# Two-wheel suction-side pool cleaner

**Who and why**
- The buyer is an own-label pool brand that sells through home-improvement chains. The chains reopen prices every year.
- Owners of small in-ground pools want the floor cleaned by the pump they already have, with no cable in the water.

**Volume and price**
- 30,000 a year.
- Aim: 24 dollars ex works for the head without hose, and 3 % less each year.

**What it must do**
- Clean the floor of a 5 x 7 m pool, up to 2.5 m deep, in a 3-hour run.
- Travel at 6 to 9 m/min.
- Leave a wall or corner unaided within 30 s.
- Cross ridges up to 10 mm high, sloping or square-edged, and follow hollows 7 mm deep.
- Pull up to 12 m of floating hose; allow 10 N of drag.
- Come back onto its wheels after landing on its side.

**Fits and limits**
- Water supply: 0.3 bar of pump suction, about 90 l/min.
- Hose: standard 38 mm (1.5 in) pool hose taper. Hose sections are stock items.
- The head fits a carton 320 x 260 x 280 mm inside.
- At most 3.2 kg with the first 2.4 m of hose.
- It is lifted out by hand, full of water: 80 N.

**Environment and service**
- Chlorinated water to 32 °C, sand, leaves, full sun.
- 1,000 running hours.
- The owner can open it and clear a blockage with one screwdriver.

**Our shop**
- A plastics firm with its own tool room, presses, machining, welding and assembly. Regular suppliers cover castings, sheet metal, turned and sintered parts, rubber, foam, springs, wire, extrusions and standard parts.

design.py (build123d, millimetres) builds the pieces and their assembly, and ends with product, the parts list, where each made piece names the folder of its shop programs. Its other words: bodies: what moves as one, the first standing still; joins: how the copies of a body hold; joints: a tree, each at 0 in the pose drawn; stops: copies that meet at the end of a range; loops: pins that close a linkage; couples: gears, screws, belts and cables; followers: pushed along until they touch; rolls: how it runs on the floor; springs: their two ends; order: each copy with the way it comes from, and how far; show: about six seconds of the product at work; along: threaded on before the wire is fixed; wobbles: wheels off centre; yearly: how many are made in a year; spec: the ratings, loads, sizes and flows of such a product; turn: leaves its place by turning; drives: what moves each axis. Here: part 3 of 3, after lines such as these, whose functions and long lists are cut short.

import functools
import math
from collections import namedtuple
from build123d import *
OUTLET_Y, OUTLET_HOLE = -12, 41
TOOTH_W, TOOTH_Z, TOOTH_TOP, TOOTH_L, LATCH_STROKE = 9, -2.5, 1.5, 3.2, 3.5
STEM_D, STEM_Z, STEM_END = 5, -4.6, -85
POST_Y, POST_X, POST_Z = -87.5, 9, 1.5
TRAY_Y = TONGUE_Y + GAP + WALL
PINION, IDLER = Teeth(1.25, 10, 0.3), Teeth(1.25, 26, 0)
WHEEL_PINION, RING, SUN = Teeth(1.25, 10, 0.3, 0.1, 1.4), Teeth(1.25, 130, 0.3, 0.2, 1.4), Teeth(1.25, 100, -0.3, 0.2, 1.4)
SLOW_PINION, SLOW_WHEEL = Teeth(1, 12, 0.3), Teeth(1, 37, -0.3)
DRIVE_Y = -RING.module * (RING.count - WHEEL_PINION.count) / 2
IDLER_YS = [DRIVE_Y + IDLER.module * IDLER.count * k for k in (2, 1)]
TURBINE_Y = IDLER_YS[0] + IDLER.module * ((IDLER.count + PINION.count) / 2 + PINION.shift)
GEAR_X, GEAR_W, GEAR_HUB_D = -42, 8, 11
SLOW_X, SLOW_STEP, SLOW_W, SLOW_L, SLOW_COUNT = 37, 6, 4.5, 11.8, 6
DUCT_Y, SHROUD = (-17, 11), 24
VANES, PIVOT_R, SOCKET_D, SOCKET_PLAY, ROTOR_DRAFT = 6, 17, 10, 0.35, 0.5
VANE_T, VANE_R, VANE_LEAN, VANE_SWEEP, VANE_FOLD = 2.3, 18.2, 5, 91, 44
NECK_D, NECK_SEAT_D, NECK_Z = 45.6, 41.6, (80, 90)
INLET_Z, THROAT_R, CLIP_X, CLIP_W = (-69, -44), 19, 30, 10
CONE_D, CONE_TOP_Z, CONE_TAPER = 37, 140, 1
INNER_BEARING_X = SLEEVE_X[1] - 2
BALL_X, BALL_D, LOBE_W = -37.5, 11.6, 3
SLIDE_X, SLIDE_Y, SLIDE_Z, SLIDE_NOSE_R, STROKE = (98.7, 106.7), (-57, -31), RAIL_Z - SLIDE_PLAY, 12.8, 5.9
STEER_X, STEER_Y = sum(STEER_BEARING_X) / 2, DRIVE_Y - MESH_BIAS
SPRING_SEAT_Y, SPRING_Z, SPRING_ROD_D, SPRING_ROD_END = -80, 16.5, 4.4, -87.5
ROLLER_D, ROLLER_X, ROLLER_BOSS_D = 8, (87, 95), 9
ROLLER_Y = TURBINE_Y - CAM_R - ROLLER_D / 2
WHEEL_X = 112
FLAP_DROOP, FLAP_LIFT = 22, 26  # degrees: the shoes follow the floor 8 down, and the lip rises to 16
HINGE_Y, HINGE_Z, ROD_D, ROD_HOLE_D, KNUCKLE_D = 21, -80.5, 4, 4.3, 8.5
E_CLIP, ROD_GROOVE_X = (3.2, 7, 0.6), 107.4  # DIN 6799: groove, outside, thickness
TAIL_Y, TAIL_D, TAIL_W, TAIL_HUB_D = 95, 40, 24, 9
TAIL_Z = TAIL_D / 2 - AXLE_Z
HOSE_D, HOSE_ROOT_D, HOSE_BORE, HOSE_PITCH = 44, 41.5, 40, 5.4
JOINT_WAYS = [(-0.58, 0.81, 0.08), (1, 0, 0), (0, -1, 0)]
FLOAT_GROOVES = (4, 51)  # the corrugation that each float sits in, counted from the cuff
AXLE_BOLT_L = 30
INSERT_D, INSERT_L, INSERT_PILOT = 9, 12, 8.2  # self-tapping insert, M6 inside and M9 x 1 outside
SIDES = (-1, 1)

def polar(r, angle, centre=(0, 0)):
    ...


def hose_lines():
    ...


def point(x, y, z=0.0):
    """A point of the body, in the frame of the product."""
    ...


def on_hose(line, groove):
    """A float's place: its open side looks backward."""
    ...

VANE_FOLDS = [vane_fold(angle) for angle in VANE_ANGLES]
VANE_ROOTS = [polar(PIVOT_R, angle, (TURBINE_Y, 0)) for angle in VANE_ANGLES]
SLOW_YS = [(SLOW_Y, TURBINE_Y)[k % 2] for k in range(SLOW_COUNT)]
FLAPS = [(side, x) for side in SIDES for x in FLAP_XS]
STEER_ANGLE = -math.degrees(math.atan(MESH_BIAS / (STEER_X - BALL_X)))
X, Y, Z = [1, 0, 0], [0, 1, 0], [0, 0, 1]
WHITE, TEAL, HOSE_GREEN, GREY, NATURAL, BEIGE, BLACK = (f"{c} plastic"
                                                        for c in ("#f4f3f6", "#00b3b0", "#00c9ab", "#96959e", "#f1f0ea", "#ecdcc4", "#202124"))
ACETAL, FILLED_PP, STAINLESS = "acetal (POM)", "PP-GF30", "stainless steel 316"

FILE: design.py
HOSE = {"material": "LDPE", "finish": HOSE_GREEN, "tube": HOSE_D, "flexible": True}
WHEEL_RATIO = RING.count / WHEEL_PINION.count
WHEEL_RPM = 12.5


def made(name, material, finish):
    return {name: {"folder": name.lower().replace(" ", "_"), "material": material, "finish": finish}}


def bought(name, what, **more):
    return {name: {"bought": what, "material": STAINLESS, "finish": "stainless steel", **more}}


def copies(name, *numbers):
    return [f"{name}-{n}" for n in numbers]


def hinge(name, at, on="frame", axis=X, **more):
    return {"name": name, "type": "hinge", "on": on, "moves": name, "at": at, "axis": axis, **more}


def mesh(follows, drive, ratio, follower, driver):
    return {"follows": follows, "drive": drive, "ratio": ratio, "between": [follower, driver]}


def put(names, way, travel, **more):
    return {"put": [names] if isinstance(names, str) else names, "from": way, "travel": travel, **more}


def minus(way):
    return [-v for v in way]


def bearing(name, n):
    return [f"{name} bearing inner ring-{n}", f"{name} bearing outer ring-{n}"]


def wheel_steps(n, out):
    return [{"group": f"wheel {n}", "steps": [{"put": [f"Wheel-{n}"]}, put(bearing("Wheel", 2 * n - 1), minus(out), 15),
                                              put(bearing("Wheel", 2 * n), out, 20), put(f"Tire-{n}", out, 40), put(f"Hub cap-{n}", out, 25)]},
            put(f"@wheel {n}", out, 40), put(f"Axle bolt-{n}", out, 45)]


def threaded(name, shaft, gears, *first):
    """The gears are threaded on one shaft, which is then carried level."""
    return {"group": name, "steps": [{"put": [shaft]}, *first, *[put(gear, X, 90) for gear in gears]]}


def idler_steps(n):
    """One arm holds the gear in mesh; the other lays its pin in the saddles and pushes it through."""
    return [{"put": [f"Idler gear-{n}"], "path": [[0, -4, 0], [0, 0, 60]]}, {"put": [f"Gear pin-{n}"], "path": [[-16.8, 0, 0], [0, 0, 60]]}]


SLOW_BODIES = [f"reduction {k}" for k in range(1, SLOW_COUNT)] + ["cam"]
FLAP_BODIES = [f"{row} flap {k}" for row in ("front", "rear") for k in range(1, 5)]

product = {
    "name": "Two-wheel suction-side pool cleaner",
    "yearly": 30000,
    "pieces": {
        **made("Lower body", "ASA", WHITE), **made("Top shell", "ASA", WHITE), **made("Handle", "ASA", TEAL), **made("Front panel", "ASA", TEAL),
        **made("Latch button", ACETAL, WHITE), **made("Latch spring", "stainless steel 304", "stainless steel"),
        **made("Inner float", "foam", "#e9e8d2 plastic"),
        **made("Inlet insert", ACETAL, BLACK), **made("Turbine cover", "ABS", WHITE), **made("Swivel bush", "HDPE", "#1f4fa8 plastic"),
        **made("Swivel cone", ACETAL, WHITE),
        **made("Turbine hub", ACETAL, BEIGE), **made("Turbine pinion", ACETAL, BEIGE), **made("Vane", "PP", BEIGE),
        **made("Main shaft", STAINLESS, "stainless steel"), **made("Gear pin", STAINLESS, "stainless steel"),
        **made("Idler gear", ACETAL, NATURAL), **made("Drive gear", ACETAL, NATURAL), **made("Right drive shaft", FILLED_PP, BLACK),
        **made("Bearing keeper", "ABS", WHITE), **made("Shaft retainer", ACETAL, BEIGE),
        **made("Reduction gear", ACETAL, NATURAL), **made("Cam", ACETAL, NATURAL), **made("Steering shaft", FILLED_PP, BLACK),
        **made("Steering slide", ACETAL, NATURAL),
        **made("Cam roller", "HDPE", NATURAL), **made("Roller pin", STAINLESS, "stainless steel"),
        **made("Slide spring", "stainless steel 304", "stainless steel"),
        **made("Slide cover", "ABS", WHITE), **made("Wheel", ACETAL, WHITE), **made("Tire", "TPU", TEAL), **made("Hub cap", "ASA", TEAL),
        **made("Stub axle", STAINLESS, "stainless steel"), **made("Tail roller", ACETAL, WHITE), **made("Tail rod", STAINLESS, "stainless steel"),
        **made("Skirt flap", ACETAL, TEAL), **made("Skirt rod", STAINLESS, "stainless steel"), **made("Float top", "ASA", GREY),
        **made("Float bottom", "ASA", GREY),
        **bought("Outer shaft bearing inner ring", "BEARING 6801"), **bought("Outer shaft bearing outer ring", "BEARING 6801"),
        **bought("Inner shaft bearing inner ring", "BEARING 6800"), **bought("Inner shaft bearing outer ring", "BEARING 6800"),
        **bought("Wheel bearing inner ring", "BEARING 698"), **bought("Wheel bearing outer ring", "BEARING 698"),
        **bought("Axle bolt", f"ISO4762 M6x{AXLE_BOLT_L} with locking patch"), **bought("Rod clip", f"DIN6799 {E_CLIP[0]}"),
        **bought("Axle insert", f"self-tapping threaded bush M6 in M{INSERT_D}x1, {INSERT_L} long", grams=3, threads=[
            {"male": male, "d": d, "pitch": pitch, "from": [0, 0, 0], "to": [0, 0, -INSERT_L]}
            for male, d, pitch in ((True, INSERT_D, -1), (False, 6, 1))]),
        **bought("Cover screw", "TAPPING 3.5x13"), **bought("Small screw", "TAPPING 2.9x9.5"),
        "Leader hose": {"bought": "pool cleaner leader hose 38 mm x 0.35 m", "grams": 70, **HOSE},
        "Hose arch": {"bought": "pool cleaner hose section 38 mm x 1 m, first", "grams": 200, **HOSE},
        "Hose loop": {"bought": "pool cleaner hose section 38 mm x 1 m, second", "grams": 200, **HOSE},
    },
    "bodies": {
        "frame": ["Lower body-1"],
        **{name: [f"Wheel-{n}", f"Tire-{n}", f"Hub cap-{n}", *copies("Wheel bearing outer ring", 2 * n - 1, 2 * n)]
           for n, name in ((1, "right wheel"), (2, "left wheel"))},
        "drive shaft": ["Right drive shaft-1", "Drive gear-1", "Outer shaft bearing inner ring-1", "Inner shaft bearing inner ring-1"],
        "steering shaft": ["Steering shaft-1", "Outer shaft bearing inner ring-2"],
        "slide": ["Steering slide-1", "Roller pin-1", "Outer shaft bearing outer ring-2"],
        "roller": ["Cam roller-1"], "tail roller": ["Tail roller-1"],
        "idler 1": ["Idler gear-1"], "idler 2": ["Idler gear-2"], "turbine": ["Turbine hub-1", "Turbine pinion-1"],
        **{f"vane {k}": [f"Vane-{k}"] for k in range(1, VANES + 1)},
        **{name: [f"Reduction gear-{k}"] + ["Cam-1"] * (name == "cam") for k, name in enumerate(SLOW_BODIES, 1)},
        **{name: [f"Skirt flap-{k}"] for k, name in enumerate(FLAP_BODIES, 1)},
        "latch": ["Latch button-1"],
        "swivel": ["Swivel cone-1", "Leader hose-1", "Hose arch-1", "Hose loop-1", *copies("Float top", 1, 2), *copies("Float bottom", 1, 2)],
    },

    "joins": [
        ["Inlet insert-1", "Lower body-1", "snap"], ["Roller pin-1", "Steering slide-1", "press"], ["Turbine pinion-1", "Turbine hub-1", "press"],
        *[[f"{place} shaft bearing {ring} ring-1", seat, "press"] for place in ("Outer", "Inner")
          for ring, seat in (("inner", "Right drive shaft-1"), ("outer", "Lower body-1"))],
        ["Outer shaft bearing inner ring-2", "Steering shaft-1", "press"], *[[f"Stub axle-{n}", "Lower body-1", "press"] for n in (1, 2)],
        *[[f"Wheel bearing outer ring-{k}", f"Wheel-{(k + 1) // 2}", "press"] for k in range(1, 5)],
        *[pair for n in (1, 2) for pair in ([f"Tire-{n}", f"Wheel-{n}", "snap"], [f"Hub cap-{n}", f"Wheel-{n}", "snap"],
                                            [f"Float top-{n}", f"Float bottom-{n}", "weld"])],
        *[[f"Rod clip-{k}", f"Skirt rod-{(k + 1) // 2}", "snap"] for k in range(1, 5)], *[[f"Rod clip-{k}", "Tail rod-1", "snap"] for k in (5, 6)],
        # the cuffs are friction tapers, which the suction draws tight
        ["Leader hose-1", "Swivel cone-1", "press"], ["Hose arch-1", "Leader hose-1", "press"], ["Hose loop-1", "Hose arch-1", "press"],
        *[[f"Float {half}-{n}", on, "snap"] for n, on in enumerate(("Leader hose-1", "Hose arch-1"), 1) for half in ("top", "bottom")],
    ],
    "joints": [
        hinge("right wheel", point(-WHEEL_X - 10, 0)), hinge("left wheel", point(WHEEL_X + 10, 0)),
        hinge("drive shaft", point(INNER_BEARING_X - 2, DRIVE_Y)),
        # the ball's lobes allow this range all round; the slide swings the shaft backward only, by 2.4 degrees
        {"name": "steering shaft", "type": "ball", "on": "drive shaft", "moves": "steering shaft", "at": point(BALL_X, DRIVE_Y), "axis": X,
         "range": {"tilt": [-2.5, 2.5], "lean": [-2.5, 2.5], "turn": [0, 0]}},
        {"name": "slide", "type": "slide", "on": "frame", "moves": "slide", "at": point(STEER_X, STEER_Y), "axis": Y, "range": [0, STROKE]},
        hinge("roller", point(sum(ROLLER_X) / 2, ROLLER_Y), "slide"), hinge("tail roller", point(0, TAIL_Y, TAIL_Z)),
        *[hinge(f"idler {k}", point(GEAR_X + GEAR_W / 2, y)) for k, y in enumerate(IDLER_YS, 1)],
        hinge("turbine", point(0, TURBINE_Y)),
        *[hinge(f"vane {k}", point(0, *root), "turbine", range=[-fold, VANE_FOLD - fold], holds_by="load")
          for k, (root, fold) in enumerate(zip(VANE_ROOTS, VANE_FOLDS), 1)],
        *[hinge(name, point(SLOW_X + k * SLOW_STEP + SLOW_W, y)) for k, (name, y) in enumerate(zip(SLOW_BODIES, SLOW_YS))],
        *[hinge(name, point(x, side * HINGE_Y, HINGE_Z), axis=[side, 0, 0], range=[-FLAP_DROOP, FLAP_LIFT], holds_by="load")
          for name, (side, x) in zip(FLAP_BODIES, FLAPS)],
        {"name": "latch", "type": "slide", "on": "frame", "moves": "latch", "at": point(0, TRAY_Y, STEM_Z), "axis": Y, "range": [0, LATCH_STROKE]},
        hinge("swivel", point(0, OUTLET_Y, NECK_Z[1]), axis=Z),
    ],
    "stops": [
        {"joint": "latch", "at": 0, "between": ["Latch button-1", "Front panel-1"]},
        {"joint": "latch", "at": LATCH_STROKE, "between": ["Latch button-1", "Lower body-1"]},
        *[{"joint": "slide", "at": at, "between": ["Steering slide-1", "Lower body-1"]} for at in (0, STROKE)],
        *[{"joint": name, "at": at, "between": [f"Skirt flap-{k}", "Lower body-1"]} for k, name in enumerate(FLAP_BODIES, 1)
          for at in (-FLAP_DROOP, FLAP_LIFT)],
    ],
    "loops": [{"between": ["steering shaft", "slide"], "type": "slot", "at": point(STEER_X, STEER_Y), "axis": Z,
               "along": [*polar(1, STEER_ANGLE), 0]}],
    "couples": [
        mesh("drive shaft", "right wheel", WHEEL_RATIO, "Right drive shaft-1", "Wheel-1"),
        mesh("left wheel", "drive shaft", 1 / WHEEL_RATIO, "Wheel-2", "Steering shaft-1"),
        mesh("idler 2", "drive shaft", -1, "Idler gear-2", "Drive gear-1"),
        mesh("idler 1", "idler 2", -1, "Idler gear-1", "Idler gear-2"),
        mesh("turbine", "idler 1", -IDLER.count / PINION.count, "Turbine hub-1", "Idler gear-1"),
        *[mesh(name, (["turbine"] + SLOW_BODIES)[k], -SLOW_PINION.count / SLOW_WHEEL.count, f"Reduction gear-{k + 1}",
               f"Reduction gear-{k}" if k else "Turbine pinion-1")
          for k, name in enumerate(SLOW_BODIES)],
    ],
    "followers": [
        {"joint": "slide", "between": ["Cam roller-1", "Cam-1"], "toward": 1},
        # the water, not a spring or their weight, opens the vanes against the chamber's wall
        *[{"joint": f"vane {k}", "between": [f"Vane-{k}", "Lower body-1", "Turbine cover-1"], "toward": -1} for k in range(1, VANES + 1)],
    ],
    "springs": [
        {"copy": "Latch spring-1", "from": ["latch", point(0, TRAY_Y, STEM_Z)], "to": ["frame", point(0, POST_Y, STEM_Z)]},
        *[{"copy": f"Slide spring-{n}", "from": ["frame", point(sum(SLIDE_X) / 2, SPRING_SEAT_Y, side * SPRING_Z)],
           "to": ["slide", point(sum(SLIDE_X) / 2, SLIDE_Y[0], side * SPRING_Z)]}
          for n, side in enumerate(SIDES, 1)],
    ],
    # the wheels run true; it is the hump on each tire that lifts the cleaner once a turn
    "rolls": {"along": [0, -1, 0], "wheels": [["right wheel", "Tire-1"], ["left wheel", "Tire-2"], ["tail roller", "Tail roller-1"]],
              "driven_by": "right wheel", "wobbles": True},
    "drives": [{"joint": "right wheel", "by": ["Turbine cover-1", "Turbine hub-1"], "rated": 1.5, "peak": 3, "speed": WHEEL_RPM * 6}],
    "order": [
        {"put": ["Lower body-1"]},
        put("Axle insert-1", minus(X), 20), put("Axle insert-2", X, 20), put("Stub axle-1", minus(X), 10), put("Stub axle-2", X, 10),
        {"group": "front", "steps": [{"put": ["Front panel-1"]}, put("Latch button-1", Y, 40), put("Latch spring-1", Y, 30)]},
        put("@front", minus(Y), 50), put(copies("Small screw", 1, 2), minus(Z), 70),
        # each arm holds one shaft; they bring the reduction gears into mesh and lay both down, and the chamber's rear wall folds the vanes
        {"group": "rotor", "steps": [{"put": ["Turbine hub-1"]}, put("Turbine pinion-1", X, 15),
                                     *[put(f"Vane-{k}", X, 75) for k in range(1, VANES + 1)]]},
        threaded("main shaft", "Main shaft-1", [*copies("Reduction gear", 2, 4, 6), "Cam-1"], put("@rotor", minus(X), 130)),
        threaded("reduction shaft", "Gear pin-3", copies("Reduction gear", 1, 3, 5)),
        {"group": "both shafts", "steps": [{"put": ["@main shaft"]}, put("@reduction shaft", minus(Y), 40)]},
        put("@both shafts", Z, 80), *idler_steps(1), *idler_steps(2),
        {"group": "right shaft", "steps": [{"put": ["Right drive shaft-1"]}, put(bearing("Outer shaft", 1), X, 75),
                                           put(bearing("Inner shaft", 1), X, 75)]},
        put("@right shaft", minus(X), 75), put("Bearing keeper-1", minus(X), 25), put(copies("Small screw", 9, 10), minus(X), 25),
        {"put": ["Drive gear-1"], "path": [[20.5, 0, 0], [0, 0, 60]]},
        put("Shaft retainer-1", Z, 40), put(copies("Cover screw", 4, 5), Z, 40),
        {"group": "left shaft", "steps": [{"put": ["Steering shaft-1"]}, put(bearing("Outer shaft", 2), minus(X), 155)]},
        {"group": "steering", "steps": [{"put": ["Steering slide-1"]}, put("Cam roller-1", minus(X), 20), put("Roller pin-1", minus(X), 30),
                                        put(copies("Slide spring", 1, 2), minus(Y), 35), put("@left shaft", minus(X), 45)]},
        put("@steering", X, 165), put("Slide cover-1", X, 30), put(copies("Small screw", 3, 4, 5), X, 25),
        {"group": "cover", "steps": [{"put": ["Turbine cover-1"]}, put("Swivel bush-1", Z, 15)]},
        put("@cover", Z, 60), put(copies("Cover screw", 1, 2, 3), Z, 100), put("Inner float-1", Z, 50), put("Swivel cone-1", Z, 20),
        put("Inlet insert-1", minus(Z), 55),
        *[put(f"Skirt flap-{k}", minus(Z), 40) for k in range(1, 9)], put(copies("Skirt rod", 1, 2), X, 230),
        put("Tail roller-1", minus(Z), 40), put("Tail rod-1", X, 45), put(copies("Rod clip", 1, 2, 3, 4, 5, 6), minus(Z), 25),
        {"group": "shell", "steps": [{"put": ["Top shell-1"]}, put("Handle-1", Z, 60), put(copies("Small screw", 6, 7, 8), minus(Z), 30)]},
        put("@shell", Z, 150, aside={"Latch button-1": [0, LATCH_STROKE, 0]}), put(copies("Cover screw", 6, 7), Z, 70),
        *wheel_steps(1, minus(X)), *wheel_steps(2, X),
        put("Leader hose-1", Z, 40), put("Hose arch-1", JOINT_WAYS[0], 40), put("Hose loop-1", JOINT_WAYS[1], 40),
        *[step for n, line in enumerate(hose_lines()[:2], 1) for place in [on_hose(line, FLOAT_GROOVES[n - 1])] for step in (
            {"group": f"float {n}", "steps": [{"put": [f"Float bottom-{n}"]}, put(f"Float top-{n}", list(Plane(place).z_dir), 10)]},
            put(f"@float {n}", list(-Plane(place).x_dir), 60))],
    ],
    "show": [
        {"move": {"right wheel": 110, "swivel": -15, **dict.fromkeys(FLAP_BODIES[:4], FLAP_LIFT)}, "seconds": 1.5, "steady": True},
        {"move": {"right wheel": 220, "swivel": 0, **dict.fromkeys(FLAP_BODIES[:4], 0), **dict.fromkeys(FLAP_BODIES[4:], FLAP_LIFT)}, "seconds": 1.5,
         "steady": True},
        {"move": {"right wheel": 330, "swivel": 15, **dict.fromkeys(FLAP_BODIES[4:], 0)}, "seconds": 1.5, "steady": True},
        {"move": {"right wheel": 440, "swivel": 0}, "seconds": 1.5, "steady": True},
    ],
    # There is no electric supply: the pool's pump draws water through inlet, turbine and hose.
    "spec": {"grams": 2740, "flows": [{"of": "water", "bar": 0.3, "in": point(0, sum(DUCT_Y) / 2, INLET_Z[0] + 2),
                                       "out": point(0, OUTLET_Y, CONE_TOP_Z - 2), "bore": 12}]},
}
